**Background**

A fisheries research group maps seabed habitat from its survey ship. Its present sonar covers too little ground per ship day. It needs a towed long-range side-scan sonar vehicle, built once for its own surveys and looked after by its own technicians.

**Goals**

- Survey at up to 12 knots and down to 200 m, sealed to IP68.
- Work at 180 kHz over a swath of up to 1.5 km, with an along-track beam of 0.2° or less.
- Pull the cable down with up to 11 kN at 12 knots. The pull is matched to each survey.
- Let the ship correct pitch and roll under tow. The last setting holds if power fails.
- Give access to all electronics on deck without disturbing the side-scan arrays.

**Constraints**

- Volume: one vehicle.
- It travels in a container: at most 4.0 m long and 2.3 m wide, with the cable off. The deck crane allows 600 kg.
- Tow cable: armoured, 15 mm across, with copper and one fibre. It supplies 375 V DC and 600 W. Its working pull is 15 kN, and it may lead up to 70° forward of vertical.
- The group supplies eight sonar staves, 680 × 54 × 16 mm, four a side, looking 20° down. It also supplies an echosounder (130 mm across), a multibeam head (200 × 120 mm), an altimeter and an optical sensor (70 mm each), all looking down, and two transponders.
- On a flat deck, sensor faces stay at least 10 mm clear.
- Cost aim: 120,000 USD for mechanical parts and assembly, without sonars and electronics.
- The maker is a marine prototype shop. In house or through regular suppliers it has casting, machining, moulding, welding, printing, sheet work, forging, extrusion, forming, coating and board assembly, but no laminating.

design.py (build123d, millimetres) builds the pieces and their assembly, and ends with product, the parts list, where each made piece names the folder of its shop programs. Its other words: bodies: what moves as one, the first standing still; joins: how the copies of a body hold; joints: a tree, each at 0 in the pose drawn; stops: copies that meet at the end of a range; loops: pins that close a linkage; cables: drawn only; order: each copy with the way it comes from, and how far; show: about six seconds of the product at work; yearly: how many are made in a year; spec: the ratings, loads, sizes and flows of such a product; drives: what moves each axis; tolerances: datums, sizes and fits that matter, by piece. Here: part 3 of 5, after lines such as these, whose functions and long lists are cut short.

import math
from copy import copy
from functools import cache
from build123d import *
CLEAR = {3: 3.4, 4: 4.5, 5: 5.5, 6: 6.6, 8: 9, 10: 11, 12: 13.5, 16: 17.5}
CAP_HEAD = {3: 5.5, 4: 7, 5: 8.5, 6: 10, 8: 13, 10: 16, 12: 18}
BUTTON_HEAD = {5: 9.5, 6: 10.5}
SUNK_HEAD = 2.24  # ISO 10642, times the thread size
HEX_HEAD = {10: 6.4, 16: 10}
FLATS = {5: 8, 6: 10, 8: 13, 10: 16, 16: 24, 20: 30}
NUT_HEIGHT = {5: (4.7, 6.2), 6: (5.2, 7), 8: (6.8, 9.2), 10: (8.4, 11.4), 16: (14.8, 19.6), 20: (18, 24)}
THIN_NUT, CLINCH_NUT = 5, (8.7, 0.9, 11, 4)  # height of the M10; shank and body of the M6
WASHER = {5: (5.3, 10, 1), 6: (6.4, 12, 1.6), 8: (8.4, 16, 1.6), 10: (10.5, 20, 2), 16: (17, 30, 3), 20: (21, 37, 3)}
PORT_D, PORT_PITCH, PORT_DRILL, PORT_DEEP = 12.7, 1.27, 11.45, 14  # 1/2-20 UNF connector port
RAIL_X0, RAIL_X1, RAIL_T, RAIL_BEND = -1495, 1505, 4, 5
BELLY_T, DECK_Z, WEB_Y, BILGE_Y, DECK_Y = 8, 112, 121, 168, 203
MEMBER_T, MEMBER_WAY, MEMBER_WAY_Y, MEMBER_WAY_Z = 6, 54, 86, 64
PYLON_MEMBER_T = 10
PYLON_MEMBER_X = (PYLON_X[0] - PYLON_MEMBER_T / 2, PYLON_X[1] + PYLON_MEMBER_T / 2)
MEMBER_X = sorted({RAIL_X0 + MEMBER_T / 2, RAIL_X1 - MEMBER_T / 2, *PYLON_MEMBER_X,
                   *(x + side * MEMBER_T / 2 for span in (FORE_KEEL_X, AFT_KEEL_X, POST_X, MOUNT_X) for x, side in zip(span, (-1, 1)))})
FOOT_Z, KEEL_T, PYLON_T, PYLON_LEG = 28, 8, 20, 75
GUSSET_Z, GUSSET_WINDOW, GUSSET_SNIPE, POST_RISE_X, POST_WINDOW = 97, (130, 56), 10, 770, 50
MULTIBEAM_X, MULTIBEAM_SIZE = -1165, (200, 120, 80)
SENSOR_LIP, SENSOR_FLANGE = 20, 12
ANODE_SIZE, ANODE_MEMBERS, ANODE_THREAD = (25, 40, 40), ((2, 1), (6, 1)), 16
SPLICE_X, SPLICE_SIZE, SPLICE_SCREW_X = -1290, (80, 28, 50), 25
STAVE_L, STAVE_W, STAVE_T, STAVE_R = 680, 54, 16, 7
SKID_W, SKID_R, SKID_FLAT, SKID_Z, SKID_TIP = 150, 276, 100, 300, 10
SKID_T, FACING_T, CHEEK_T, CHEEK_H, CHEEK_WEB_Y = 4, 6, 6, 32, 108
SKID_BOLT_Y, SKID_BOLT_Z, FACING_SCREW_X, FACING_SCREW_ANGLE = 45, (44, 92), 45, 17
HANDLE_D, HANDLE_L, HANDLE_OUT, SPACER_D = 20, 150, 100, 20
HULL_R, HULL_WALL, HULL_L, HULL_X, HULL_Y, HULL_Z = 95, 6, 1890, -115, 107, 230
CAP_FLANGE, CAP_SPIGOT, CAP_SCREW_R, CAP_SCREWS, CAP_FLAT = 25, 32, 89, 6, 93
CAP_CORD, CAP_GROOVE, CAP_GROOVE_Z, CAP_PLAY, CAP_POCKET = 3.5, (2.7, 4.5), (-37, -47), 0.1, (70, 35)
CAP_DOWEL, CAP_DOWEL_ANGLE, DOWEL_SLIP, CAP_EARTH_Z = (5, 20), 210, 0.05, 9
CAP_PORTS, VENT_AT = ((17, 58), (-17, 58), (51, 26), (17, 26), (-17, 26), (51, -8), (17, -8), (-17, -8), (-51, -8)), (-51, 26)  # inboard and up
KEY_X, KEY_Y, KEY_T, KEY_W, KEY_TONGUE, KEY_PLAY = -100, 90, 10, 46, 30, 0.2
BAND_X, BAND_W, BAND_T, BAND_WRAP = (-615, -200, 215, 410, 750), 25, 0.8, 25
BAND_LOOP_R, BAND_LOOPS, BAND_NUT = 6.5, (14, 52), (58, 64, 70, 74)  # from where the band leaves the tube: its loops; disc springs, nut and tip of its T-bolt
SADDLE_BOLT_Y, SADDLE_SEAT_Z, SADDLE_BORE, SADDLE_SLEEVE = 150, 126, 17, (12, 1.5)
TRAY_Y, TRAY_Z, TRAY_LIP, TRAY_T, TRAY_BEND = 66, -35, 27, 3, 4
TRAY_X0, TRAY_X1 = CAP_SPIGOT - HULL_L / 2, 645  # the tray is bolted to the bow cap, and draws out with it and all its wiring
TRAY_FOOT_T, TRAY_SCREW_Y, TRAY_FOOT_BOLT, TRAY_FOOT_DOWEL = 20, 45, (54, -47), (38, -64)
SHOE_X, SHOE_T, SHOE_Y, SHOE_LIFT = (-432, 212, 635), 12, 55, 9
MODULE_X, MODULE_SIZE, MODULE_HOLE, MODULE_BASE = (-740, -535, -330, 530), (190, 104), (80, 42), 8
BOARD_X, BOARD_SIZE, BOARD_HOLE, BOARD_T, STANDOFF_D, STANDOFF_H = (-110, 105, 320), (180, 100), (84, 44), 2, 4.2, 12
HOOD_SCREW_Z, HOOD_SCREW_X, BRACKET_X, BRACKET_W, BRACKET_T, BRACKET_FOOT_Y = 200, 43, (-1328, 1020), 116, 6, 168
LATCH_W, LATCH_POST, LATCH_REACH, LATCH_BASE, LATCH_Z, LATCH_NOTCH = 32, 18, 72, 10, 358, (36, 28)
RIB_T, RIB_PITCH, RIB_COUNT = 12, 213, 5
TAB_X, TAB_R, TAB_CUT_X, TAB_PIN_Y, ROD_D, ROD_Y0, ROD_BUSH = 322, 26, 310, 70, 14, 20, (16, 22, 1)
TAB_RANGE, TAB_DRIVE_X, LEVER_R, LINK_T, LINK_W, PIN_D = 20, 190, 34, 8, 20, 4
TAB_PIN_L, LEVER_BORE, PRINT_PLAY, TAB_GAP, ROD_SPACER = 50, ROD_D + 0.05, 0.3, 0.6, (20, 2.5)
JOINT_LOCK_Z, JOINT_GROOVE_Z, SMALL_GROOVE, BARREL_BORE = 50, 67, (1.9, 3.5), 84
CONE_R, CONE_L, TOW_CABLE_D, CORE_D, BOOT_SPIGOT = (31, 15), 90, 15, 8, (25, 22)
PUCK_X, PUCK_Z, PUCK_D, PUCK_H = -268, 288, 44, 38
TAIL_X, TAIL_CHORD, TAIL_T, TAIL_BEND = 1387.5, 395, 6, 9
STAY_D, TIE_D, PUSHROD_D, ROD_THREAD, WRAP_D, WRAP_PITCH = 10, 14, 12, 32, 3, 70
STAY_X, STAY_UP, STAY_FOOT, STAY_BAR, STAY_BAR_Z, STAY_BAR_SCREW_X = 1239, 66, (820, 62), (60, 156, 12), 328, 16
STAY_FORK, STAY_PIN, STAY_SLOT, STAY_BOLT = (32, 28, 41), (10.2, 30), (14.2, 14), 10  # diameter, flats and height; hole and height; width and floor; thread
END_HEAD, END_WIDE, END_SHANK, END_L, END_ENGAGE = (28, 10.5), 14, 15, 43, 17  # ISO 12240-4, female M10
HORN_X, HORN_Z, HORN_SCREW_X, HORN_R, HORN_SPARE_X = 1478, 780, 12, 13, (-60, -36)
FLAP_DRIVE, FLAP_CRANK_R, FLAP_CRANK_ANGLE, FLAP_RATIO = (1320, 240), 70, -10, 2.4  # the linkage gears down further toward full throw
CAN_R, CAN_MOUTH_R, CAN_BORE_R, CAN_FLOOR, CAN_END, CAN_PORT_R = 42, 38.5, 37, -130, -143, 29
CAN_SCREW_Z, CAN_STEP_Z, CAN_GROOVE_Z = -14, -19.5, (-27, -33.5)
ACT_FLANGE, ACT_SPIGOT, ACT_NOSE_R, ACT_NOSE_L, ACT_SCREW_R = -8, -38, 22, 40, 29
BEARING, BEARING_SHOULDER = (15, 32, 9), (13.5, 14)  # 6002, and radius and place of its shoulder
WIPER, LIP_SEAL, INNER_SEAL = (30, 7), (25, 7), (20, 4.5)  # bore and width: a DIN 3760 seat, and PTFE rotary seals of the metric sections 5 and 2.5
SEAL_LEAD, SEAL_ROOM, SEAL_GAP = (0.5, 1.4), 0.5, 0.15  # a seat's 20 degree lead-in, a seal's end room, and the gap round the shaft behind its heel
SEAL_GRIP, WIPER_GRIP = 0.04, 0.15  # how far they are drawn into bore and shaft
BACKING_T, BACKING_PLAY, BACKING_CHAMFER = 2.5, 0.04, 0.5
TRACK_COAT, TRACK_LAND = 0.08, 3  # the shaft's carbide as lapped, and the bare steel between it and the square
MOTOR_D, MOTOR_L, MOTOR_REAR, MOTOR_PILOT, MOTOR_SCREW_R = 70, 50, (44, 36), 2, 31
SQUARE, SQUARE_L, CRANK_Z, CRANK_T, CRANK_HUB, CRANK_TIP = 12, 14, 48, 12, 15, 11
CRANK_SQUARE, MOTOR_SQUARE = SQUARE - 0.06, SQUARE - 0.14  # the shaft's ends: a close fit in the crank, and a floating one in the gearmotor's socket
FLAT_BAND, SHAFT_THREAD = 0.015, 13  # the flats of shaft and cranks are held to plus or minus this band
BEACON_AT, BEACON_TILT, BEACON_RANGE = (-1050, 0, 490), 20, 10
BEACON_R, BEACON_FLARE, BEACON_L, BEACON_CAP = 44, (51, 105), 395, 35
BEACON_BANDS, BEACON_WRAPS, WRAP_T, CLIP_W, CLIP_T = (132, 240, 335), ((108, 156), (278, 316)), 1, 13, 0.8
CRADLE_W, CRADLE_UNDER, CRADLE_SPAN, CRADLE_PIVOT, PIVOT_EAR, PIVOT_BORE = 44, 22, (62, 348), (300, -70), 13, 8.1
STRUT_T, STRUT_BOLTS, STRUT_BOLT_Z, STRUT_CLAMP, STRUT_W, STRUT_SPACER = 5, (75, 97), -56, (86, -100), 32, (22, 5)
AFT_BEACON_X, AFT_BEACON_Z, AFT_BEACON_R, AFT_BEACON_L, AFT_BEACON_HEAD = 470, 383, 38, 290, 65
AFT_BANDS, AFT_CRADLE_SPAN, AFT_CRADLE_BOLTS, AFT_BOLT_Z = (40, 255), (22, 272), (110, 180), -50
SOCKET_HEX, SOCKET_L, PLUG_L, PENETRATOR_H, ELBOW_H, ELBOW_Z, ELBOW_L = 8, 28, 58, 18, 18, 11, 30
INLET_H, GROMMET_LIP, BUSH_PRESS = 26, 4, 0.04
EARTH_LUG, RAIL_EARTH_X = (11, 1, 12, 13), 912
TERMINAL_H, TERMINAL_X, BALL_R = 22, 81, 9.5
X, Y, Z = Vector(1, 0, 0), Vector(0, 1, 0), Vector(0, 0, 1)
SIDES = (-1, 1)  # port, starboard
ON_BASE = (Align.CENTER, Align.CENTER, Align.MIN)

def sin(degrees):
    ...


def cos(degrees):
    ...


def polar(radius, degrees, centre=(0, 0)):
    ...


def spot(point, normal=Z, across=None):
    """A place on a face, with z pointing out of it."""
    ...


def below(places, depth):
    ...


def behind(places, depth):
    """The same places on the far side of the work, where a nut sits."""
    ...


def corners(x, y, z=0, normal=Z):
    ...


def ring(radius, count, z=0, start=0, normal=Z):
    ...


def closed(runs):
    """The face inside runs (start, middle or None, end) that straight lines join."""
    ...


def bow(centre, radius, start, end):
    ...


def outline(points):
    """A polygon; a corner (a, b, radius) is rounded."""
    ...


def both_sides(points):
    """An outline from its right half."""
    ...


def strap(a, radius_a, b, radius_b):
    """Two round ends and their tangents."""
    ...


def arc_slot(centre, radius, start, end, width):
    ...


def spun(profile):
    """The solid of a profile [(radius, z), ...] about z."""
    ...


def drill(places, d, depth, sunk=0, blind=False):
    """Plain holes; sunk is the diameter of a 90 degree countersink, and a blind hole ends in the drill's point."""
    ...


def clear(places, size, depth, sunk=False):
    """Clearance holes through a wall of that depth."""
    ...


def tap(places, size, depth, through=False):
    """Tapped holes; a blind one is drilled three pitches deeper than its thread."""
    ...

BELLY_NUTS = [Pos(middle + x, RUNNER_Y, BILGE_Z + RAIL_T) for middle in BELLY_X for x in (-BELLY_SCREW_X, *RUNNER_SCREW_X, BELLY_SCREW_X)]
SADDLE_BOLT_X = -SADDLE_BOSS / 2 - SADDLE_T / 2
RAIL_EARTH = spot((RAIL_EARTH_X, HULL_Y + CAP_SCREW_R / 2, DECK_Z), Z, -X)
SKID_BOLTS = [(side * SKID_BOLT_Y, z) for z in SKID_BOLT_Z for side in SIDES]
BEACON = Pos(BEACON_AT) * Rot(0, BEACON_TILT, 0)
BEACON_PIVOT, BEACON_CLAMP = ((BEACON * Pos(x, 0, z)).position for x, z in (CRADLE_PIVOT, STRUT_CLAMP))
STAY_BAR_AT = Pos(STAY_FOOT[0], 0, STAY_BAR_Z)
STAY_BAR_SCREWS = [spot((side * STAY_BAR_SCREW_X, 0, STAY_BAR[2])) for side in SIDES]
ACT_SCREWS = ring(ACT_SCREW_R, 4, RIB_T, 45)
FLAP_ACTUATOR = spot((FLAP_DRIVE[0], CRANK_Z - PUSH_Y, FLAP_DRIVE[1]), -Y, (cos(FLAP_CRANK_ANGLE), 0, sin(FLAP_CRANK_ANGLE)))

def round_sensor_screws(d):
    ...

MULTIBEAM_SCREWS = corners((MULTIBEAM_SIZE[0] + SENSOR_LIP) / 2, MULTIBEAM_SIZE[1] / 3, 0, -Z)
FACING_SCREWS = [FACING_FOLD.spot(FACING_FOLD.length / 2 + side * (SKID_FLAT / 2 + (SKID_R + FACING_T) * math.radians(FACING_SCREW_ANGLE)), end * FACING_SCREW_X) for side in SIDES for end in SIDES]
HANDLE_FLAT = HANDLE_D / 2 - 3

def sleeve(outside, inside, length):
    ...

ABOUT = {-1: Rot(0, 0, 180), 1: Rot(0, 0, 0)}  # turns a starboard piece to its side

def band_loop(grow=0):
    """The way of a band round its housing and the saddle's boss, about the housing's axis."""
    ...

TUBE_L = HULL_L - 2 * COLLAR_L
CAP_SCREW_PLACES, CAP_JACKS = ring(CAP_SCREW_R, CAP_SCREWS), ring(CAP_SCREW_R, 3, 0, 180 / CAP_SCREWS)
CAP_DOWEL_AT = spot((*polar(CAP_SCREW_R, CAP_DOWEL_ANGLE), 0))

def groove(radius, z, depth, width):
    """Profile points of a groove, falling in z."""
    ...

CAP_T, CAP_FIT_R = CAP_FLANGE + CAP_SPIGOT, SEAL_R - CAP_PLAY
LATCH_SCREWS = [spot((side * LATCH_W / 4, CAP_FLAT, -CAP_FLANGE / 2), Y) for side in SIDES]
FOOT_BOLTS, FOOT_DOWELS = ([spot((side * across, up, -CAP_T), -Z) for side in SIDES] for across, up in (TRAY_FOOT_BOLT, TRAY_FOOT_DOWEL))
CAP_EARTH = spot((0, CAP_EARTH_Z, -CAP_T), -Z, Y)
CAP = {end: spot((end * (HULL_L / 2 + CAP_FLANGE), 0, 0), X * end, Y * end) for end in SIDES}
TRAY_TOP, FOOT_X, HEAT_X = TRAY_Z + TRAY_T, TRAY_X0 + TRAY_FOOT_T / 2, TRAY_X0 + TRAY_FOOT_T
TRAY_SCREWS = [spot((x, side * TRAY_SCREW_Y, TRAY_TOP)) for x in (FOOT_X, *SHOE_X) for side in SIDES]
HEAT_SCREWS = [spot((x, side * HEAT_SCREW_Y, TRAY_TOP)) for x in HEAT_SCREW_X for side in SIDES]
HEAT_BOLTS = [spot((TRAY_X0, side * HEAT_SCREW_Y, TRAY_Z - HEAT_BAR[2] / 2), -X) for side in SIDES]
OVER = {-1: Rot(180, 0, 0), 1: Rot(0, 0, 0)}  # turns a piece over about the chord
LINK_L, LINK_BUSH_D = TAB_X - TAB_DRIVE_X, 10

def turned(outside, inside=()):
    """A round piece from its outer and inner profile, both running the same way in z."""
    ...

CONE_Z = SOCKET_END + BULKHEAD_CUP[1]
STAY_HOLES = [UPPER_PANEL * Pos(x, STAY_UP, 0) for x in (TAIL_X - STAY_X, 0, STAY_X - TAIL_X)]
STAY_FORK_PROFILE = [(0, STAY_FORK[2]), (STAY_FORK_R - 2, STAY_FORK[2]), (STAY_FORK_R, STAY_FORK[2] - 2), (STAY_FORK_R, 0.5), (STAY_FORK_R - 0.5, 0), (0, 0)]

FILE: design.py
def make_stay_fork():
    """Takes a rod end on the line of its own bolt, so that the rod's pull does not turn it."""
    with BuildPart() as fork:
        add(turned(STAY_FORK_PROFILE))
        with BuildSketch(Plane.XY.offset(STAY_SLOT[1])):
            Rectangle(STAY_SLOT[0], 2 * STAY_FORK[0])
            with Locations(*[(side * (STAY_FORK[1] / 2 + 5), 0) for side in SIDES]):
                Rectangle(10, STAY_FORK[0])
        extrude(amount=STAY_FORK[2], mode=Mode.SUBTRACT)
        drill([spot((STAY_FORK[1] / 2, 0, STAY_PIN[1]), X)], STAY_PIN[0], STAY_FORK[1] + 1)
        tap([spot((0, 0, 0), -Z)], STAY_BOLT, STAY_SLOT[1], through=True)
    return fork.part


def fork_pair(a, b):
    """Turns the forks at two places so that a rod runs between them; gives them and the places of its two ends."""
    ends = [(place * Pos(0, 0, STAY_PIN[1])).position for place in (a, b)]
    run = (ends[1] - ends[0]).normalized()
    pins = [Plane(place).z_dir.cross(run).normalized() for place in (a, b)]
    pins = [pin * math.copysign(1, -pin.X) for pin in pins]
    return [spot(place.position, Plane(place).z_dir, pin) for place, pin in zip((a, b), pins)], [spot(end, pin, run * way) for end, pin, way in zip(ends, pins, (1, -1))]


def rod_length(ends):
    return round((ends[1].position - ends[0].position).length - 2 * (END_L - END_ENGAGE))


TAIL = Pos(TAIL_X, 0, 0)
STAYS = [fork_pair(behind([TAIL * ABOUT[side] * STAY_HOLES[1 - side]], TAIL_T)[0], spot((STAY_FOOT[0], side * STAY_FOOT[1], STAY_BAR_Z + STAY_BAR[2]))) for side in SIDES]
TIE = fork_pair(*behind([TAIL * ABOUT[side] * STAY_HOLES[1] for side in SIDES], TAIL_T))
PUSH_FOOT, PUSH_HEAD = Plane.XZ.from_local_coords(polar(FLAP_CRANK_R, FLAP_CRANK_ANGLE, FLAP_DRIVE)), Vector(HORN_X, 0, HORN_Z)
PUSH_WAY = (PUSH_HEAD - PUSH_FOOT).normalized()
PUSH_ENDS = [spot(PUSH_FOOT, Y, PUSH_WAY), spot(PUSH_HEAD, Y, -PUSH_WAY)]


def rod_tip(d, ends):
    """The profile of the upper end of a rod, which is turned down for the thread of its rod end."""
    r, tip = STAY_BOLT / 2, rod_length(ends) / 2
    return [(r - 0.8, tip), (r, tip - 0.8), (r, tip - ROD_THREAD - 3), *[(d / 2, tip - ROD_THREAD - 9)] * (d > STAY_BOLT)]


def threaded_rod(d, ends):
    upper = rod_tip(d, ends)
    with BuildPart() as rod:
        add(turned([(0, upper[0][1]), *upper, *((r, -z) for r, z in upper[::-1]), (0, -upper[0][1])]))
    return rod.part


def make_tail_stay():
    return threaded_rod(STAY_D, STAYS[0][1])


def make_tie_rod():
    """Holds the ring's sides apart when the flap lifts, and together when it presses down."""
    return threaded_rod(TIE_D, TIE[1])


def make_pushrod():
    return threaded_rod(PUSHROD_D, PUSH_ENDS)


# ================================================================ Actuator
def seal_seat(bore, mouth, floor):
    """Profile points of a seat with its lead-in, falling in z."""
    return [(bore / 2 + SEAL_LEAD[0], mouth), (bore / 2, mouth - SEAL_LEAD[1]), (bore / 2, floor)]


SHAFT_R, SEAT_R = BEARING[0] / 2, BEARING[1] / 2
THROAT_R, THROAT_Z, WIPER_Z = SHAFT_R + SEAL_GAP, BEARING_SHOULDER[1] + 1, ACT_NOSE_L - WIPER[1]
BACKING_Z = WIPER_Z - SEAL_ROOM - LIP_SEAL[1] - BACKING_T
SEAL_FLOOR = BACKING_Z - SEAL_ROOM - INNER_SEAL[1]
ACT_FIT_R, ACT_LAND_R, MOTOR_BACK, BEARING_Z = CAN_BORE_R - 0.03, CAN_MOUTH_R - 0.05, ACT_SPIGOT - MOTOR_L, ACT_SPIGOT + MOTOR_PILOT
ACT_OUTSIDE = [(ACT_NOSE_R - 1, ACT_NOSE_L), (ACT_NOSE_R, ACT_NOSE_L - 1), (ACT_NOSE_R, 0), (CAN_R - 0.5, 0), (CAN_R, -0.5), (CAN_R, ACT_FLANGE),
               (ACT_LAND_R, ACT_FLANGE), (ACT_LAND_R, CAN_STEP_Z + 1), (ACT_FIT_R, CAN_STEP_Z - 2),
               *(point for z in CAN_GROOVE_Z for point in groove(ACT_FIT_R, z, *SMALL_GROOVE)), (ACT_FIT_R, ACT_SPIGOT + 0.7), (ACT_FIT_R - 0.7, ACT_SPIGOT)]
SEAL_SEATS = [*seal_seat(WIPER[0], ACT_NOSE_L, WIPER_Z), *seal_seat(LIP_SEAL[0], WIPER_Z, BACKING_Z), *seal_seat(INNER_SEAL[0], BACKING_Z, SEAL_FLOOR),
              (THROAT_R, SEAL_FLOOR), (THROAT_R, THROAT_Z)]
BEARING_SEAT = [(BEARING_SHOULDER[0], THROAT_Z), BEARING_SHOULDER, (SEAT_R, BEARING_SHOULDER[1]), (SEAT_R, ACT_SPIGOT + 0.5), (SEAT_R + 0.5, ACT_SPIGOT)]
MOTOR_SCREWS = ring(MOTOR_SCREW_R, 4, MOTOR_BACK, 0, -Z)
CAN_SCREWS = [Rot(0, 0, angle) * spot((CAN_R, 0, CAN_SCREW_Z), X) for angle in (22.5, 112.5, 202.5, 292.5)]
CAN_PORT = spot((0, CAN_PORT_R, CAN_END), -Z)


def make_actuator_head():
    """Its nose is bored in three steps, so that the wiper and each seal bear on a shoulder of their own."""
    with BuildPart() as head:
        add(turned(ACT_OUTSIDE, SEAL_SEATS + BEARING_SEAT))
        tap(below(ACT_SCREWS, RIB_T), 6, 10)
        tap(below(MOTOR_SCREWS, MOTOR_L), 4, 11.5)
        tap(below(CAN_SCREWS, CAN_R - ACT_LAND_R), 4, 10)
    return head.part


BACKING_R = (LIP_SEAL[0] - BACKING_PLAY) / 2
BACKING_OUTSIDE = [(BACKING_R - BACKING_CHAMFER, BACKING_T), (BACKING_R, BACKING_T - BACKING_CHAMFER), (BACKING_R, BACKING_CHAMFER), (BACKING_R - BACKING_CHAMFER, 0)]
BACKING_INSIDE = [(THROAT_R, BACKING_T), (THROAT_R, 0)]


def make_backing_ring():
    """Backs the outer seal's heel, and takes the sea's thrust past the inner seal into the head; it fits either way up."""
    return turned(BACKING_OUTSIDE, BACKING_INSIDE)


CAN_OUTSIDE = [(CAN_R - 0.5, ACT_FLANGE), (CAN_R, ACT_FLANGE - 0.5), (CAN_R, CAN_END + 2), (CAN_R - 2, CAN_END), (0, CAN_END)]
CAN_INSIDE = [(CAN_MOUTH_R + 0.5, ACT_FLANGE), (CAN_MOUTH_R, ACT_FLANGE - 1), (CAN_MOUTH_R, CAN_STEP_Z), (CAN_BORE_R, CAN_STEP_Z - 4), (CAN_BORE_R, CAN_FLOOR), (0, CAN_FLOOR)]


def make_actuator_can():
    """Its screw holes lie in a mouth that is wider than the O-rings, which only the ramp behind them squeezes."""
    with BuildPart() as can:
        add(turned(CAN_OUTSIDE, CAN_INSIDE))
        clear(CAN_SCREWS, 4, CAN_R - CAN_MOUTH_R, sunk=True)
        drill([CAN_PORT], PORT_D, CAN_FLOOR - CAN_END + 1)
    return can.part


SHAFT_TIP, SHAFT_TAIL = CRANK_Z + CRANK_T - 0.5, ACT_SPIGOT - SQUARE_L
SHAFT_SQUARES = ((CRANK_SQUARE, CRANK_Z, 1), (MOTOR_SQUARE, SHAFT_TAIL + SQUARE_L, -1))  # across flats, shoulder, and the way to the end
COLLAR_Z = (BEARING_SHOULDER[1] - BEARING[2] - 0.1, BEARING_Z + BEARING[2])
SEAL_TRACK = (THROAT_Z, CRANK_Z - TRACK_LAND)
SHAFT_PROFILE = [(0, SHAFT_TIP), (SHAFT_R - 0.7, SHAFT_TIP), (SHAFT_R, SHAFT_TIP - 1.5), (SHAFT_R, COLLAR_Z[0]), (SHAFT_R + 2, COLLAR_Z[0]),
                 (SHAFT_R + 2, COLLAR_Z[1]), (SHAFT_R, COLLAR_Z[1]), (SHAFT_R, SHAFT_TAIL + 1.5), (SHAFT_R - 0.7, SHAFT_TAIL), (0, SHAFT_TAIL)]


def make_actuator_shaft():
    """The seals and the wiper run on a band of tungsten carbide, which lies flush with the journal and is drawn in one with it"""
    with BuildPart() as shaft:
        add(turned(SHAFT_PROFILE))
        for across, z, way in SHAFT_SQUARES:
            with BuildSketch(Plane.XY.offset(z)):
                Circle(2 * SHAFT_R)
                Rectangle(across, across, mode=Mode.SUBTRACT)
            extrude(amount=way * SQUARE_L, mode=Mode.SUBTRACT)
        tap([spot((0, 0, SHAFT_TIP))], 6, SHAFT_THREAD)
    return shaft.part


# ================================================================ Transponder mounts
def cradle(radius, span):
    """A bar with a round seat, under a cylinder along x."""
    with BuildPart() as bar:
        with BuildSketch(Plane.YZ.offset(span[0])):
            add(outline(both_sides([(CRADLE_W / 2, -radius - CRADLE_UNDER, 4), (CRADLE_W / 2, -radius / 2)])))
            Circle(radius, mode=Mode.SUBTRACT)
        extrude(amount=span[1] - span[0])
    return bar.part


BEACON_SHAPE = [(0, 0), (BEACON_FLARE[0] - 3, 0), (BEACON_FLARE[0], 3), (BEACON_R, BEACON_FLARE[1]), (BEACON_R, BEACON_L), (0, BEACON_L)]
ALONG_X = Rot(0, 90, 0)


def make_bow_cradle():
    pivot_x, pivot_z = CRADLE_PIVOT
    with BuildPart() as piece:
        add(cradle(BEACON_R, CRADLE_SPAN))
        with BuildSketch(Plane.XZ):
            with Locations(CRADLE_PIVOT):
                Circle(PIVOT_EAR)
        extrude(amount=CRADLE_W / 2, both=True)
        for x0, x1 in BEACON_WRAPS:
            with Locations(((x0 + x1) / 2, 0, 0)):
                Cylinder(BEACON_R + WRAP_T, x1 - x0 + 1, rotation=(0, 90, 0), mode=Mode.SUBTRACT)
        add(ALONG_X * spun([(0, 0), (BEACON_FLARE[0] + 0.5, 0), (BEACON_R + 0.3, BEACON_FLARE[1] + 4), (0, BEACON_FLARE[1] + 4)]), mode=Mode.SUBTRACT)
        with Locations((pivot_x - 2, 0, pivot_z + PIVOT_EAR + 3)):
            Box(4 * PIVOT_EAR, KEEL_T + 2 * PRINT_PLAY, 4 * PIVOT_EAR, align=(Align.CENTER, Align.CENTER, Align.MAX), mode=Mode.SUBTRACT)
        drill([spot((pivot_x, CRADLE_W / 2, pivot_z), Y)], 8.2, CRADLE_W + 1)
        clear([spot((x, CRADLE_W / 2, STRUT_BOLT_Z), Y) for x in STRUT_BOLTS], 6, CRADLE_W)
    return piece.part


def make_tilt_strut():
    radius = math.dist(STRUT_CLAMP, CRADLE_PIVOT)
    top = math.degrees(math.atan2(STRUT_CLAMP[1] - CRADLE_PIVOT[1], STRUT_CLAMP[0] - CRADLE_PIVOT[0]))
    play = math.degrees((CLEAR[10] - 10) / 2 / radius)
    with BuildPart() as strut:
        with BuildSketch(Plane.XZ):
            add(arc_slot(CRADLE_PIVOT, radius, top - 7, top + BEACON_RANGE, STRUT_W))
            with Locations((sum(STRUT_BOLTS) / 2, STRUT_BOLT_Z - 4)):
                RectangleRounded(STRUT_BOLTS[1] - STRUT_BOLTS[0] + 20, 26, 8)
            add(arc_slot(CRADLE_PIVOT, radius, top + play, top + BEACON_RANGE - play, CLEAR[10]), mode=Mode.SUBTRACT)
            with Locations(*[(x, STRUT_BOLT_Z) for x in STRUT_BOLTS]):
                Circle(CLEAR[6] / 2, mode=Mode.SUBTRACT)
        extrude(amount=STRUT_T)
    return strut.part


def make_strut_spacer():
    d, wall = STRUT_SPACER
    return sleeve(d, d - 2 * wall, (CRADLE_W - KEEL_T) / 2)


def make_aft_cradle():
    with BuildPart() as piece:
        add(cradle(AFT_BEACON_R, AFT_CRADLE_SPAN))
        with Locations((sum(AFT_CRADLE_BOLTS) / 2, 0, AFT_BOLT_Z + 8.5)):
            Box(AFT_CRADLE_BOLTS[1] - AFT_CRADLE_BOLTS[0] + 40, KEEL_T + 2 * PRINT_PLAY, 40, align=(Align.CENTER, Align.CENTER, Align.MAX), mode=Mode.SUBTRACT)
        clear([spot((x, CRADLE_W / 2, AFT_BOLT_Z), Y) for x in AFT_CRADLE_BOLTS], 6, CRADLE_W)
    return piece.part


# ================================================================ Bought parts, drawn simply
def hexagon(flats, z0, z1):
    with BuildPart() as prism:
        with BuildSketch(Plane.XY.offset(z0)):
            RegularPolygon(flats / 2, 6, major_radius=False)
        extrude(amount=z1 - z0)
    return prism.part


def make_screw(kind, size, length):
    r = size / 2
    shank = [(0, -length), (r - 0.5, -length), (r, 0.5 - length)]
    if kind == "Cap screw":
        head = [(r, 0), (CAP_HEAD[size] / 2, 0), (CAP_HEAD[size] / 2, 0.9 * size), (CAP_HEAD[size] / 2 - 0.1 * size, size)]
    elif kind == "Button screw":
        head = [(r, 0), (BUTTON_HEAD[size] / 2, 0), (BUTTON_HEAD[size] / 2, 0.1 * size), (1.4 * r, 0.35 * size), (0.8 * r, 0.55 * size)]
    elif kind == "Countersunk screw":
        head = [(r, r - SUNK_HEAD * r), (SUNK_HEAD * r, 0)]
    else:
        head = [(r, 0)]
    top = head[-1][1]
    with BuildPart() as screw:
        add(spun([*shank, *head, (0, top)]))
        if kind == "Hexagon bolt":
            add(hexagon(FLATS[size], 0, HEX_HEAD[size]))
        elif kind != "Stud":
            add(hexagon(size * (0.8 if kind == "Cap screw" else 0.55), top - 0.4 * size, top), mode=Mode.SUBTRACT)
    return screw.part


def make_nut(size, thin=False):
    steel, height = (THIN_NUT, THIN_NUT) if thin else NUT_HEIGHT[size]
    with BuildPart() as nut:
        add(hexagon(FLATS[size], 0, steel))
        Cylinder(0.45 * FLATS[size], height, align=ON_BASE)
        Cylinder(size / 2, height, align=ON_BASE, mode=Mode.SUBTRACT)
    return nut.part


def make_washer(size):
    bore, outside, t = WASHER[size]
    return sleeve(outside, bore, t)


def make_grooved_pin(d, length, start, grip):
    """The ridges beside its grooves are drawn as a raised band"""
    r, ridge = d / 2, (d + BUSH_PRESS) / 2
    return turned([(0, length), (0.8 * r, length), (r, length - 0.2 * r), (r, start + grip), (ridge, start + grip - 0.5), (ridge, start + 1.5), (r, start + 1), (r, 0.2 * r), (0.8 * r, 0), (0, 0)])


def make_o_ring(bore, cord):
    with BuildPart() as seal:
        Torus((bore + cord) / 2, cord / 2)
    return seal.part


def make_standoff():
    return sleeve(STANDOFF_D, 3, STANDOFF_H)


def make_dowel(d, length):
    r = d / 2
    return turned([(0, length), (0.8 * r, length), (r, length - 0.2 * r), (r, 0.2 * r), (0.8 * r, 0), (0, 0)])


def make_split_pin():
    """ISO 1234, with its legs opened round an M20 thread; its half-round wire is drawn flat"""
    leg, seat = 1.6, 10.1
    with BuildPart() as pin:
        with BuildSketch():
            Rectangle(2 * (seat + leg), 2 * leg)
            add(arc_slot((0, 0), seat + leg / 2, 125, 235, leg))
            with Locations((seat + 3.7, 0)):
                Circle(3.7)
                Circle(3.7 - leg, mode=Mode.SUBTRACT)
        extrude(amount=1.1, both=True)
    return pin.part


def make_housing_band():
    """A T-bolt band clamp, drawn closed, with its tongue, loops, trunnion, disc springs and nut in one with the band"""
    tail = spot((0, *polar(HULL_R + BAND_T + BAND_LOOP_R - 0.3, -BAND_WRAP)), (0, -sin(BAND_WRAP), -cos(BAND_WRAP)), X)
    springs, nut, top, tip = BAND_NUT
    with BuildPart() as band:
        extrude(Plane.YZ * (band_loop(BAND_T) - band_loop()), BAND_W / 2, X, both=True)
        with Locations(*[tail * Pos(0, 0, along) for along in BAND_LOOPS]):
            Cylinder(BAND_LOOP_R, BAND_W, rotation=(0, 90, 0))
        add(tail * spun([(0, BAND_LOOPS[0]), (3, BAND_LOOPS[0]), (3, springs - 2), (5.9, springs - 2), (5.9, nut), (3, nut), (3, tip), (0, tip)]))
        add(tail * hexagon(FLATS[6], nut, top))
    return band.part


def make_rod_wrap(d, ends):
    """A cord wound on a rod that stands across the flow, so that it sheds no regular vortices."""
    turns = math.floor(2 * rod_tip(d, ends)[-1][1] / WRAP_PITCH * 2) / 2
    path = Helix(WRAP_PITCH, turns * WRAP_PITCH, (d + WRAP_D) / 2 - 0.2, (0, 0, -turns * WRAP_PITCH / 2))
    with BuildPart() as cord:
        with BuildSketch(Plane(path @ 0, z_dir=path % 0)):
            Circle(WRAP_D / 2)
        sweep(path=path, is_frenet=True)
    return cord.part


def make_array_splice():
    """z = 0 lies on the rail's web."""
    length, depth, height = SPLICE_SIZE
    with BuildPart() as splice:
        with BuildSketch():
            RectangleRounded(length, height, 6)
        extrude(amount=-depth)
        tap([spot((side * SPLICE_SCREW_X, 0, 0)) for side in SIDES], 5, 10)
    return splice.part


def make_array_stave():
    with BuildPart() as stave:
        with BuildSketch():
            RectangleRounded(STAVE_L, STAVE_W, STAVE_R)
        extrude(amount=-STAVE_T)
    return stave.part


def round_sensor(d, height):
    with BuildPart() as sensor:
        add(turned([(0, height), (d / 2 - 5, height), (d / 2, height - 5), (d / 2, BELLY_T + SENSOR_FLANGE), (d / 2 + SENSOR_LIP, BELLY_T + SENSOR_FLANGE),
                    (d / 2 + SENSOR_LIP, BELLY_T), (d / 2, BELLY_T), (d / 2, 1), (d / 2 - 1, 0), (0, 0)]))
        tap(below(round_sensor_screws(d), BELLY_T), 6, SENSOR_FLANGE, through=True)
    return sensor.part


def make_multibeam():
    length, width, height = MULTIBEAM_SIZE
    with BuildPart() as head:
        with BuildSketch():
            RectangleRounded(length, width, 10)
        extrude(amount=height)
        with Locations((0, 0, BELLY_T)):
            Box(length + 2 * SENSOR_LIP, width - 20, SENSOR_FLANGE, align=ON_BASE)
        tap(below(MULTIBEAM_SCREWS, BELLY_T), 6, SENSOR_FLANGE, through=True)
    return head.part


def make_depth_sensor():
    return turned([(0, PUCK_H), (PUCK_D / 2 - 4, PUCK_H), (PUCK_D / 2, PUCK_H - 4), (PUCK_D / 2, 0), (4, 0), (4, -10), (0, -10)])


def lump(size, holes):
    """A cast block on the plane x = 0, with tapped inserts."""
    with BuildPart() as block:
        Box(*size, align=(Align.MIN, Align.CENTER, Align.CENTER))
        fillet(block.edges().filter_by(Axis.X), 8)
        tap([spot((0, y, 0), -X) for y in holes], 10, ANODE_THREAD)
    return block.part


def make_module(height):
    """A cased unit on a base plate, with its terminal block at the aft end."""
    length, width = MODULE_SIZE
    with BuildPart() as module:
        Box(length, width, MODULE_BASE, align=ON_BASE)
        with Locations((-12, 0, 0)):
            Box(length - 26, width - 6, height, align=ON_BASE)
        with Locations((TERMINAL_X, 0, 0)):
            Box(18, 60, TERMINAL_H, align=ON_BASE)
        tap(corners(*MODULE_HOLE, 0, -Z), 4, 7)
    return module.part


def make_capacitor_bank():
    with BuildPart() as bank:
        add(make_module(MODULE_BASE + 12))
        with Locations(*[(-12, side * 25, MODULE_BASE + 32) for side in SIDES]):
            Cylinder(23.5, MODULE_SIZE[0] - 30, rotation=(0, 90, 0))
    return bank.part


def make_bulkhead_connector():
    with BuildPart() as socket:
        add(turned([(0, SOCKET_L), (7.5, SOCKET_L), (7.5, 0), (PORT_D / 2, 0), (PORT_D / 2, 2 - PORT_DEEP), (0, 2 - PORT_DEEP)]))
        add(hexagon(19, 0, SOCKET_HEX))
        with Locations((7.5, 0, SOCKET_HEX)):
            Box(3, 3, SOCKET_L - SOCKET_HEX, align=ON_BASE)  # key
    return socket.part


def make_plug(lead):
    with BuildPart() as plug:
        add(turned([(lead / 2, PLUG_L), (lead / 2 + 2.5, PLUG_L), (9, PLUG_L - 14), (12, PLUG_L - 16), (12, SOCKET_HEX), (7.25, SOCKET_HEX), (7.25, SOCKET_L), (lead / 2, SOCKET_L)]))
        with Locations((7.5, 0, SOCKET_HEX)):
            Box(3.4, 3.2, SOCKET_L - SOCKET_HEX, align=ON_BASE, mode=Mode.SUBTRACT)
    return plug.part


def make_penetrator(height):
    with BuildPart() as gland:
        add(turned([(0, height), (6, height), (7.5, 0), (PORT_D / 2, 0), (PORT_D / 2, 2 - PORT_DEEP), (0, 2 - PORT_DEEP)]))
        add(hexagon(17, 0, 6))
    return gland.part


def make_elbow_connector():
    with BuildPart() as elbow:
        add(make_penetrator(ELBOW_H))
        with Locations((0, 0, ELBOW_Z)):
            Cylinder(6.5, ELBOW_L, rotation=(0, 90, 0), align=ON_BASE)
    return elbow.part


OUTPUT_R, OUTPUT_Z = 11, (SHAFT_TAIL + SQUARE_L, SHAFT_TAIL - 4)


def make_gearmotor():
    """Its pilot enters the bearing seat and holds the bearings in it; its socket is on the shoulder beside the slim rear cap."""
    r, rear, end = MOTOR_D / 2, MOTOR_REAR[0] / 2, MOTOR_BACK - MOTOR_REAR[1]
    with BuildPart() as case:
        add(turned([(SEAT_R - 0.02, BEARING_Z), (SEAT_R - 0.02, ACT_SPIGOT), (r, ACT_SPIGOT), (r, MOTOR_BACK), (rear, MOTOR_BACK), (rear, end), (0, end)],
                   [(BEARING_SHOULDER[0], BEARING_Z), (BEARING_SHOULDER[0], ACT_SPIGOT), (OUTPUT_R + 0.05, ACT_SPIGOT), (OUTPUT_R + 0.05, OUTPUT_Z[1]), (0, OUTPUT_Z[1])]))
        clear(MOTOR_SCREWS, 4, MOTOR_L)
    return case.part


def make_gearmotor_output():
    with BuildPart() as output:
        add(turned([(0, OUTPUT_Z[0]), (OUTPUT_R, OUTPUT_Z[0]), (OUTPUT_R, OUTPUT_Z[1]), (0, OUTPUT_Z[1])]))
        with Locations((0, 0, SHAFT_TAIL - 1)):
            Box(SQUARE, SQUARE, SQUARE_L + 2, align=ON_BASE, mode=Mode.SUBTRACT)
    return output.part


RACE_D = 20.4


def make_inner_ring():
    return sleeve(RACE_D, BEARING[0], BEARING[2])


def make_outer_ring():
    r, lip, width = RACE_D / 2 + 0.03, BEARING_SHOULDER[0], BEARING[2]
    return turned([(SEAT_R, width), (SEAT_R, 0)], [(lip, width), (lip, width - 0.3), (r, width - 0.3), (r, 0.3), (lip, 0.3), (lip, 0)])


def make_lip_seal(bore, width):
    """Open toward the sea. The spring between its lips, and the O-ring round its heel that keeps it from turning, are drawn in one with it"""
    r, heel, lip = bore / 2 + SEAL_GRIP, width / 2, (bore / 2 - SHAFT_R) / 3
    return turned([(r - 0.3, width), (r, width - 1), (r, 0.5), (r - 0.5, 0)],
                  [(r - lip, width), (r - lip, heel), (SHAFT_R + lip, heel), (SHAFT_R + lip, width), (SHAFT_R + 0.3, width), (SHAFT_R - SEAL_GRIP, width - 1), (SHAFT_R, 0)])


def make_shaft_wiper():
    """Its edge faces the sea; its back keeps the seals in their seats."""
    r, width = WIPER[0] / 2 + WIPER_GRIP, WIPER[1]
    return turned([(r, width), (r, 1), (r - 0.6, 0)], [(r - 2, width), (r - 2, 3), (SHAFT_R + 2.5, 3), (SHAFT_R + 0.8, width), (SHAFT_R - WIPER_GRIP, width), (SHAFT_R + 0.8, 3), (SHAFT_R + 0.8, 0)])


def make_rod_bush():
    seat, flange, t = ROD_BUSH
    return turned([(flange / 2, t), (flange / 2, 0), ((seat + BUSH_PRESS) / 2, 0), ((seat + BUSH_PRESS) / 2, -RIB_T)], [(ROD_D / 2 + 0.06, t), (ROD_D / 2 + 0.06, -RIB_T)])


def make_link_bush():
    return sleeve(LINK_BUSH_D + BUSH_PRESS, 8.06, LINK_T)


SHOULDER_L = LINK_T + 2


def make_shoulder_screw():
    """ISO 7379; z = 0 is the shoulder's seat."""
    with BuildPart() as screw:
        add(turned([(0, SHOULDER_L + 5.5), (6.5, SHOULDER_L + 5.5), (6.5, SHOULDER_L), (4, SHOULDER_L), (4, 0), (3, 0), (3, -11), (0, -11)]))
        add(hexagon(4, SHOULDER_L + 2.5, SHOULDER_L + 5.5), mode=Mode.SUBTRACT)
    return screw.part


def make_rod_ball():
    with BuildPart() as ball:
        Sphere(BALL_R)
        Box(3 * BALL_R, 3 * BALL_R, END_WIDE, mode=Mode.INTERSECT)
        Cylinder(STAY_BOLT / 2 + 0.05, END_WIDE, mode=Mode.SUBTRACT)
    return ball.part


def make_rod_end(ball=True):
    """ISO 12240-4, female M10; its pin runs along z."""
    r, shank, floor = STAY_BOLT / 2, END_SHANK / 2, END_L - END_ENGAGE - 3
    with BuildPart() as end:
        Cylinder(END_HEAD[0] / 2, END_HEAD[1])
        add(ALONG_X * spun([(0, BALL_R + 2), (r, BALL_R + 2), (shank, floor), (shank, END_L), (r, END_L), (r, floor), (0, floor)]))
        Sphere(BALL_R + 0.03 * (not ball) - 0.5 * ball, mode=Mode.SUBTRACT)
        if ball:
            add(make_rod_ball())
    return end.part


def make_socket_resin():
    top = CONE_Z + CONE_L
    return turned([(CONE_R[1], top), (CONE_R[0], CONE_Z)], [(TOW_CABLE_D / 2, top), (TOW_CABLE_D / 2, CONE_Z)])


def make_grommet(hole, bore, length):
    r, flange = 1.03 * hole / 2, hole / 2 + GROMMET_LIP
    return turned([(flange, 2), (flange, 0), (r, 0), (r, 1 - length), (r - 1, -length)], [(bore / 2 + 1, 2), (bore / 2, 0), (bore / 2, -length)])


def make_clinch_nut():
    shank, sunk, d, height = CLINCH_NUT
    return turned([(d / 2, height), (d / 2, 0), (shank / 2, 0), (shank / 2, -sunk)], [(3, height), (3, -sunk)])


def make_earth_lug():
    ring_d, t, reach, height = EARTH_LUG
    with BuildPart() as lug:
        extrude(strap((0, 0), ring_d / 2, (reach, 0), 3), t, Z)
        Cylinder(WASHER[6][0] / 2, t, align=ON_BASE, mode=Mode.SUBTRACT)
        with Locations((reach, 0, 0)):
            Cylinder(2.5, height, align=ON_BASE)
    return lug.part


def lying(profile):
    with BuildPart() as piece:
        add(ALONG_X * spun(profile))
    return piece.part


FACE_R, FACE_DEEP, BEACON_END = BEACON_FLARE[0] - 8, 20, BEACON_L + BEACON_CAP
BEACON_PORT = spot((BEACON_END, -18, 0), X)


def make_bow_beacon():
    return lying([(0, FACE_DEEP), (FACE_R, FACE_DEEP), (FACE_R, 0), *BEACON_SHAPE[1:]])


def make_beacon_transducer():
    return lying([(0, 1), (FACE_R - 3, 1), (FACE_R, 4), (FACE_R, FACE_DEEP), (0, FACE_DEEP)])


def make_beacon_cap():
    with BuildPart() as cap:
        add(lying([(0, BEACON_L), (BEACON_R - 1, BEACON_L), (BEACON_R - 1, BEACON_END - 5), (BEACON_R - 6, BEACON_END), (0, BEACON_END)]))
        drill([BEACON_PORT], PORT_D, PORT_DEEP)
    return cap.part


def make_beacon_wrap(index):
    x0, x1 = BEACON_WRAPS[index]
    return lying([(BEACON_R, x0), (BEACON_R + WRAP_T, x0), (BEACON_R + WRAP_T, x1), (BEACON_R, x1)])


def make_aft_beacon():
    with BuildPart() as beacon:
        add(lying([(0, 0), (AFT_BEACON_R - 3, 0), (AFT_BEACON_R, 3), (AFT_BEACON_R, AFT_BEACON_L), (0, AFT_BEACON_L)]))
        drill([spot((0, 0, 0), -X)], PORT_D, PORT_DEEP)
    return beacon.part


def make_aft_beacon_head():
    end = AFT_BEACON_L + AFT_BEACON_HEAD
    return lying([(0, AFT_BEACON_L), (AFT_BEACON_R, AFT_BEACON_L), (AFT_BEACON_R, end - 6), (AFT_BEACON_R - 6, end), (0, end)])


def make_worm_clip(radius, body):
    """A worm-drive band round a cylinder of that radius and the cradle under a body."""
    corner = (CRADLE_W / 2 - 4, 4 - body - CRADLE_UNDER)
    meet = math.degrees(math.atan2(corner[1], corner[0]) + math.acos((radius - 4) / math.hypot(*corner)))
    with BuildPart() as clip:
        with BuildSketch(Plane.YZ):
            with Locations((0, radius + 4)):
                RectangleRounded(24, 10, 3)
            for grow, mode in ((CLIP_T, Mode.ADD), (0, Mode.SUBTRACT)):
                add(closed([bow((0, 0), radius + grow, meet, 180 - meet), bow((-corner[0], corner[1]), 4 + grow, 180 - meet, 270), bow(corner, 4 + grow, -90, meet)]), mode=mode)
        extrude(amount=CLIP_W / 2, both=True)
    return clip.part


# ================================================================ Putting it together
# Nuts have a nylon insert. Screws in tapped metal go in with thread locker; anodes and earth lugs lie on bare metal.
# Screws join aluminium and stainless steel throughout, so frame, tow head, wing and tail each have zinc anodes.
PIECES, PLACES, BODIES, JOINS, ORDER = {}, {}, {"frame": []}, [], []
A4 = {"material": "stainless steel 316", "finish": "stainless steel"}
STANDARDS = {"Cap screw": "ISO4762", "Button screw": "ISO7380", "Countersunk screw": "ISO10642", "Hexagon bolt": "ISO4017", "Set screw": "ISO4026"}


def listed(vector):
    return [round(value, 4) + 0.0 for value in vector]

class Bench:
    """A group that is built aside, in its own axes; without a name, the vehicle itself."""

    def __init__(self, name=None, at=Location(), body="frame"):
        self.name, self.at, self.body, self.steps = name, at, body, [] if name else ORDER

    def world(self, way):
        return (Location((0, 0, 0), self.at.orientation) * Pos(way)).position

    def step(self, names, way, travel):
        moves = {"path": [listed(self.world(move)) for move in way]} if isinstance(way, list) else {"from": listed(self.world(way).normalized()), "travel": travel}
        self.steps.append({"put": names, **moves})

    def copy(self, piece, place, body=None):
        PLACES.setdefault(piece, []).append(self.at * place)
        name = f"{piece}-{len(PLACES[piece])}"
        BODIES.setdefault(body or self.body, []).append(name)
        return name

    def put(self, piece, place=Location(), way=Z, travel=60, body=None, **joins):
        """One copy; joins names the kind of join and what it is joined to."""
        name = self.copy(piece, place, body)
        self.step([name], way, travel)
        JOINS.extend([name, other, kind] for kind, others in joins.items() for other in ([others] if isinstance(others, str) else others))
        return name

    def wind(self, piece, place, how="wound", body=None):
        name = self.copy(piece, place, body)
        self.steps.append({"put": [name], "in_place": how})
        return name

    def each(self, piece, places, travel, body=None):
        """Copies that go in along their own z."""
        ways, names = {}, [self.copy(piece, place, body) for place in places]
        for name, place in zip(names, places):
            ways.setdefault(tuple(listed(Plane(place).z_dir)), []).append(name)
        for way, batch in ways.items():
            self.step(batch, Vector(way), travel)
        return names

    def screws(self, kind, size, length, places, body=None, washer=False):
        if washer:
            self.washers(size, places, body)
            places = below(places, -WASHER[size][2])
        piece = f"{kind} M{size}x{length}"
        PIECES[piece] = {"bought": f"{STANDARDS[kind]} M{size}x{length}", **A4}
        return self.each(piece, places, length + 2, body)

    def washers(self, size, places, body=None, travel=4):
        PIECES[f"Washer M{size}"] = {"bought": f"ISO7089 M{size}", **A4}
        return self.each(f"Washer M{size}", places, travel, body)

    def bolts(self, kind, size, length, places, grip, body=None, washers=0):
        """Screws through a grip of that thickness, with lock nuts; one washer lies under the head, a second under the nut."""
        names = self.screws(kind, size, length, places, body, washers > 0)
        self.nuts(size, behind(places, grip), length - grip + 1, body, washers > 1)
        return names

    def nuts(self, size, places, travel, body=None, washer=False):
        if washer:
            self.washers(size, places, body, travel)
            places = below(places, -WASHER[size][2])
        PIECES[f"Lock nut M{size}"] = {"bought": f"ISO7040 M{size}", **A4}
        return self.each(f"Lock nut M{size}", places, travel, body)

    def take(self, group, way, travel=None):
        self.steps.append({"group": group.name, "steps": group.steps})
        self.step([f"@{group.name}"], way, travel)


def to_side(place, side):
    """A starboard place, moved across."""
    return Pos(0, (side - 1) * place.position.Y, 0) * place


def earth(bench, place, length, grip=None):
    """A ring terminal on bare metal under an M6 screw, or with a grip under a bolt; gives the place where its wire starts."""
    bench.each("Earth lug", [place], 4)
    heads = below([place], -EARTH_LUG[1])
    if grip:
        bench.bolts("Cap screw", 6, length, heads, grip + EARTH_LUG[1])
    else:
        bench.screws("Cap screw", 6, length, heads)
    return bench.at * place * Pos(EARTH_LUG[2], 0, EARTH_LUG[3])


def anode(bench, place, grip):
    """A zinc on the face at that place, bolted from behind a wall."""
    bench.put("Zinc anode", place * Rot(0, -90, 0), Plane(place).z_dir, 10)
    bench.screws("Hexagon bolt", 10, 5 * ((grip + ANODE_THREAD - 1) // 5), behind([place], grip))


SIDE_NAME = {-1: "port", 1: "starboard"}
main = Bench()

# ---- 1. The frame, TIG welded in a jig
rails, rail_benches = [], {}
for side in SIDES:
    rail_benches[side] = bench = Bench(f"{SIDE_NAME[side]} rail")
    rails.append(bench.put(f"{SIDE_NAME[side].capitalize()} rail"))
    JOINS.extend([nut, rails[-1], "press"] for nut in bench.each("Clinch nut", [to_side(place, side) for place in BELLY_NUTS], 3))
main.take(rail_benches[-1], Z, 60)
members = [main.put("Pylon member" if x in PYLON_MEMBER_X else "Cross member", Pos(x, 0, 0), Y, 20, weld=rails[0]) for x in MEMBER_X]
main.take(rail_benches[1], Y, 60)
JOINS.extend([rails[1], member, "weld"] for member in members)
main.put("Fore keel", travel=120, weld=members[1:3])
pylon = main.put("Pylon", travel=120, weld=members[3:5])
for side, rail in zip(SIDES, rails):
    main.put("Pylon gusset", Pos(0, 0, GUSSET_Z + MEMBER_T / 2) * OVER[side], travel=30, weld=[pylon, rail, *members[3:5]])
main.put("Aft keel", travel=120, weld=members[5:7])
main.put("Stay post", travel=120, weld=members[6:8])
main.put("Actuator mount", Pos(0, FLAP_ACTUATOR.position.Y, 0), travel=120, weld=members[8:10])
for x in BRACKET_X:
    for side, rail in zip(SIDES, rails):
        main.put("Fairing bracket", Pos(x, 0, 0) * ABOUT[side], weld=rail)
for x, member in zip(MEMBER_X[1:8], members[1:8]):
    face = x - (PYLON_MEMBER_T if x in PYLON_MEMBER_X else MEMBER_T) / 2
    grommets = main.each("Way grommet", [spot((face, side * MEMBER_WAY_Y, MEMBER_WAY_Z), -X) for side in SIDES], MEMBER_T + 2)
    JOINS.extend([grommet, member, "press"] for grommet in grommets)

# ---- 2. Skids, handle, anodes and saddles
for end, rail_end, name in ((-1, RAIL_X0, "bow skid"), (1, RAIL_X1, "stern skid")):
    skid = Bench(name, Pos(rail_end + end * SKID_W / 2, 0, 0))
    sole = skid.put("Skid sole")
    cheeks = [skid.put("Skid cheek", Pos(side * (SKID_W - CHEEK_T) / 2, 0, 0), X * side, weld=sole) for side in SIDES]
    for side in SIDES:
        skid.put("Skid tip", Pos(0, 0, SKID_Z + SKID_TIP) * ABOUT[side], weld=[sole, *cheeks])
    skid.put("Skid facing", way=X, travel=SKID_W + 10, glue=sole)
    skid.bolts("Button screw", 6, 20, FACING_SCREWS, FACING_T + SKID_T, washers=1)
    main.take(skid, X * end, 60)
    heads = [spot((rail_end - end * MEMBER_T, y, z), -X * end) for y, z in SKID_BOLTS]
    main.bolts("Cap screw", 10, 25, heads if end > 0 else heads[:2], MEMBER_T + CHEEK_T)

HANDLE_X = RAIL_X0 - SKID_W - HANDLE_OUT - HANDLE_FLAT
main.each("Handle spacer", [spot((RAIL_X0 - SKID_W, y, z), -X) for y, z in SKID_BOLTS[:2]], 20)
main.put("Bow handle", spot((HANDLE_X, 0, SKID_BOLT_Z[0]), Y, X), -X, 20)
main.bolts("Cap screw", 10, 140, [spot((HANDLE_X - HANDLE_FLAT, y, z), -X) for y, z in SKID_BOLTS[:2]], 2 * HANDLE_FLAT + HANDLE_OUT + CHEEK_T)
main.put("Trim weight", Pos(RAIL_X0 - CHEEK_T, 0, SKID_BOLT_Z[1]) * ABOUT[-1])
main.screws("Cap screw", 10, 25, [spot((RAIL_X0 + MEMBER_T, y, z), X) for y, z in SKID_BOLTS[2:]])

for index, way in ANODE_MEMBERS:
    for y, z in SKID_BOLTS[:2]:
        anode(main, spot((MEMBER_X[index] + way * MEMBER_T / 2, y, z), X * way, Y), MEMBER_T)

saddles = []
for x in BAND_X:
    saddles.append(main.put("Twin saddle", Pos(x, 0, 0), Y, 450))
    seats = [spot((x + SADDLE_BOLT_X, side * SADDLE_BOLT_Y, SADDLE_SEAT_Z)) for side in SIDES]
    main.each("Saddle sleeve", below(seats, SADDLE_SEAT_Z - DECK_Z), 40)
    main.bolts("Cap screw", 8, 30, seats, SADDLE_SEAT_Z - DECK_Z + RAIL_T, washers=1)

# ---- 3. Transponder cradles
bow_cradle = Bench("bow cradle", BEACON, "bow beacon")
bow_cradle.put("Bow cradle")
bow_cradle.put("Tilt strut", Pos(0, -CRADLE_W / 2, 0), -Y)
bow_cradle.bolts("Button screw", 6, 60, [spot((x, -CRADLE_W / 2 - STRUT_T, STRUT_BOLT_Z), -Y) for x in STRUT_BOLTS], CRADLE_W + STRUT_T, washers=2)
main.take(bow_cradle, Z, 100)
main.bolts("Cap screw", 8, 60, [spot(BEACON_PIVOT - Y * CRADLE_W / 2, -Y)], CRADLE_W, "bow beacon", washers=2)
main.put("Strut spacer", spot(BEACON_CLAMP - Y * KEEL_T / 2, -Y), -X)
main.bolts("Hexagon bolt", 10, 50, [spot(BEACON_CLAMP - Y * (CRADLE_W / 2 + STRUT_T), -Y)], (CRADLE_W + KEEL_T) / 2 + STRUT_T, washers=1)
AFT_BEACON = Pos(AFT_BEACON_X, 0, AFT_BEACON_Z)
main.put("Aft cradle", AFT_BEACON)
main.bolts("Button screw", 6, 55, [AFT_BEACON * spot((x, -CRADLE_W / 2, AFT_BOLT_Z), -Y) for x in AFT_CRADLE_BOLTS], CRADLE_W, washers=2)

# ---- 4. The housings: each has the sonar of its own side; the supply is to port, the computer and the fibre to starboard
MODULES = {-1: ("DC converter", "Input filter", "Capacitor bank", "Digitiser"), 1: ("Attitude sensor", "Fibre multiplexer", "Sonar computer", "Digitiser")}
BOARDS = {-1: ("Power board", "Transmit board", "Receiver board"), 1: ("Control board", "Transmit board", "Receiver board")}
PORT_USES = {-1: ("bow transponder", "power", "starboard tab", "port tab", "aft transponder", "network", "link", "flap", "arrays"),
             1: ("depth", "fibre", "multibeam", "echosounder", "optical", "network", "link", "altimeter", "arrays")}
PORT_KINDS = {"power": "Power", "fibre": "Optical", "link": "Multi-way", "arrays": "Multi-way", "network": "Ethernet", "multibeam": "Ethernet"}
HOUSING = {side: Pos(HULL_X, side * HULL_Y, HULL_Z) for side in SIDES}
BOARD_Z, EARTHS = TRAY_Z + STANDOFF_H, {}


def sealed_cap(name, piece, side, end):
    bench = Bench(f"{SIDE_NAME[side]} {name}", HOUSING[side])
    cap = bench.put(piece, CAP[end], X * end)
    for z in CAP_GROOVE_Z:
        bench.wind("Cap O-ring", CAP[end] * Pos(0, 0, z), "opened")
    return bench, cap


def dowels(bench, places, seat):
    JOINS.extend([pin, seat, "press"] for pin in bench.each("Cap dowel", below(places, CAP_DOWEL[1] / 2), CAP_DOWEL[1] / 2 + 2))


for side in SIDES:
    ports = {use: CAP[-1] * Pos(side * across, up, 0) for use, (across, up) in zip(PORT_USES[side], CAP_PORTS)}
    bow_cap, cap = sealed_cap("bow cap", "End cap", side, -1)
    dowels(bow_cap, [CAP[-1] * place for place in FOOT_DOWELS], cap)
    EARTHS[side, "stud"] = earth(bow_cap, CAP[-1] * CAP_EARTH, 10)
    for use, place in ports.items():
        bow_cap.each(f"{PORT_KINDS.get(use, 'Bulkhead')} connector", [place], PORT_DEEP)
    bow_cap.each("Vacuum plug", [CAP[-1] * Pos(side * VENT_AT[0], VENT_AT[1], 0)], PORT_DEEP)
    tray = Bench(f"{SIDE_NAME[side]} tray", HOUSING[side])
    sheet = tray.put("Electronics tray")
    JOINS.extend([name, sheet, "press"] for name in tray.each("Standoff", [Pos(x, 0, 0) * Pos(place.position) for x in BOARD_X for place in corners(*BOARD_HOLE, TRAY_Z)], STANDOFF_H + 2))
    tray.put("Tray foot", way=-Z)
    for x in SHOE_X:
        tray.put("Tray shoe", Pos(x, 0, 0), -Z)
    if "DC converter" in MODULES[side]:
        tray.put("Heat bar", way=-Z)
        tray.screws("Countersunk screw", 6, 35, HEAT_BOLTS)
        tray.screws("Countersunk screw", 4, 12, HEAT_SCREWS)
    tray.screws("Cap screw", 5, 12, TRAY_SCREWS[:2])
    tray.screws("Cap screw", 5, 16, TRAY_SCREWS[2:])
    for x, module in zip(MODULE_X, MODULES[side]):
        tray.put(module, Pos(x, 0, TRAY_TOP))
    tray.screws("Cap screw", 4, 8, [Pos(x, 0, 0) * place for x in MODULE_X for place in corners(*MODULE_HOLE, TRAY_Z, -Z)])
    for x, board in zip(BOARD_X, BOARDS[side]):
        tray.put(board, Pos(x, 0, BOARD_Z))
    tray.screws("Cap screw", 3, 8, [Pos(x, 0, 0) * place for x in BOARD_X for place in corners(*BOARD_HOLE, BOARD_Z + BOARD_T)])
    tray.take(bow_cap, -X, 30)
    tray.screws("Cap screw", 6, 30, [CAP[-1] * place for place in below(FOOT_BOLTS, -TRAY_FOOT_T)])
    housing = Bench(f"{SIDE_NAME[side]} housing", HOUSING[side])
    tube = housing.put("Housing tube", spot((-TUBE_L / 2, 0, 0), X))
    collars = [housing.put("Seal collar", CAP[end] * Pos(0, 0, -CAP_FLANGE), X * end, weld=tube) for end in SIDES]  # TIG, full penetration, clocked to the key in a jig
    housing.put("Housing key", Pos(KEY_X - HULL_X, 0, 0) * ABOUT[side], -Z, weld=tube)
    dowels(housing, [CAP[-1] * place for place in below([CAP_DOWEL_AT], CAP_FLANGE)], collars[0])
    housing.take(tray, [-X * 200, Z * SHOE_LIFT, -X * (TRAY_X1 - TRAY_X0)])
    housing.take(sealed_cap("aft cap", "Blank cap", side, 1)[0], X, CAP_T)
    earthed = CAP_SCREW_PLACES[4 + (side > 0)]
    housing.screws("Cap screw", 6, 35, [CAP[end] * place for end in SIDES for place in CAP_SCREW_PLACES if end < 0 or place is not earthed])
    EARTHS[side, "cap"] = earth(housing, CAP[1] * spot(earthed.position, Z, Y), 35)
    main.take(housing, [Z * 12, Vector(0, side * 260, 260)])  # lowered by crane
    for x, saddle in zip(BAND_X, saddles):  # the disc springs keep 1.5 kN in each band
        band = main.wind("Housing band", Pos(x, side * HULL_Y, HULL_Z) * ABOUT[side])
        JOINS.extend([band, other, "clamp"] for other in (tube if x < HULL_X + TUBE_L / 2 else collars[1], saddle))
    EARTHS[side, "rail"] = earth(main, to_side(RAIL_EARTH, side), 16, RAIL_T)
    for end in SIDES:
        main.put("Latch post", HOUSING[side] * CAP[end])
        main.screws("Countersunk screw", 5, 20, [HOUSING[side] * CAP[end] * place for place in below(LATCH_SCREWS, -LATCH_BASE)])
    for use, place in ports.items():
        main.each(f"{PORT_KINDS.get(use, 'Wet-mate')} plug", [HOUSING[side] * place], SOCKET_L)
main.put("Depth sensor", Pos(PUCK_X, 0, PUCK_Z))
stay_bar = Bench("stay bar")
stay_bar.put("Stay bar", STAY_BAR_AT)
feet = [forks[1] for forks, _ in STAYS]
stay_bar.each("Stay fork", feet, 20)
stay_bar.screws("Hexagon bolt", STAY_BOLT, 25, behind(feet, STAY_BAR[2]))
main.take(stay_bar, Z, 60)
main.screws("Countersunk screw", 10, 30, [STAY_BAR_AT * place for place in STAY_BAR_SCREWS])


# ---- 5. Actuators, and the flap's drive
ACTUATORS = {}


def actuator(name, at, case, output, lead, turn):
    """Builds one aside; its can is turned so far, and lead is the way that its connector points."""
    unit = Bench(name, at, case)
    head = unit.put("Actuator head")
    spindle = Bench(f"{name} spindle", at, output)
    shaft = spindle.put("Actuator shaft")
    for z, way in ((COLLAR_Z[0], Z), (BEARING_Z, -Z)):
        rings = [spindle.copy("Bearing inner ring", Pos(0, 0, z)), spindle.copy("Bearing outer ring", Pos(0, 0, z), case)]
        spindle.step(rings, way, 60)
        JOINS.append([rings[0], shaft, "press"])
    unit.take(spindle, -Z, 100)
    parts = [unit.copy("Gearmotor", Location()), unit.copy("Gearmotor output", Location(), output)]
    unit.step(parts, -Z, 40)
    unit.screws("Cap screw", 4, 60, MOTOR_SCREWS)
    # The seals go in heel first, over a fitting sleeve on the shaft's square; all room behind the wiper is packed with waterproof grease
    unit.put("Inner lip seal", Pos(0, 0, SEAL_FLOOR), press=head)
    unit.put("Backing ring", Pos(0, 0, BACKING_Z))
    unit.put("Lip seal", Pos(0, 0, BACKING_Z + BACKING_T), press=head)
    unit.put("Shaft wiper", Pos(0, 0, WIPER_Z), press=head)
    for z in CAN_GROOVE_Z:
        unit.wind("Can O-ring", Pos(0, 0, z), "opened")
    can, clocked = Bench(f"{name} can", at, case), Rot(0, 0, turn)
    can.put("Actuator can", clocked)
    elbow = spot((clocked * CAN_PORT).position, -Z, lead)
    can.put("Elbow connector", elbow, -Z, PORT_DEEP)
    unit.take(can, -Z, 130)  # the motor is plugged in first, on a lead that then coils round its rear cap
    unit.screws("Countersunk screw", 4, 12, CAN_SCREWS)
    ACTUATORS[name] = case, at * clocked, at * elbow
    return unit, parts
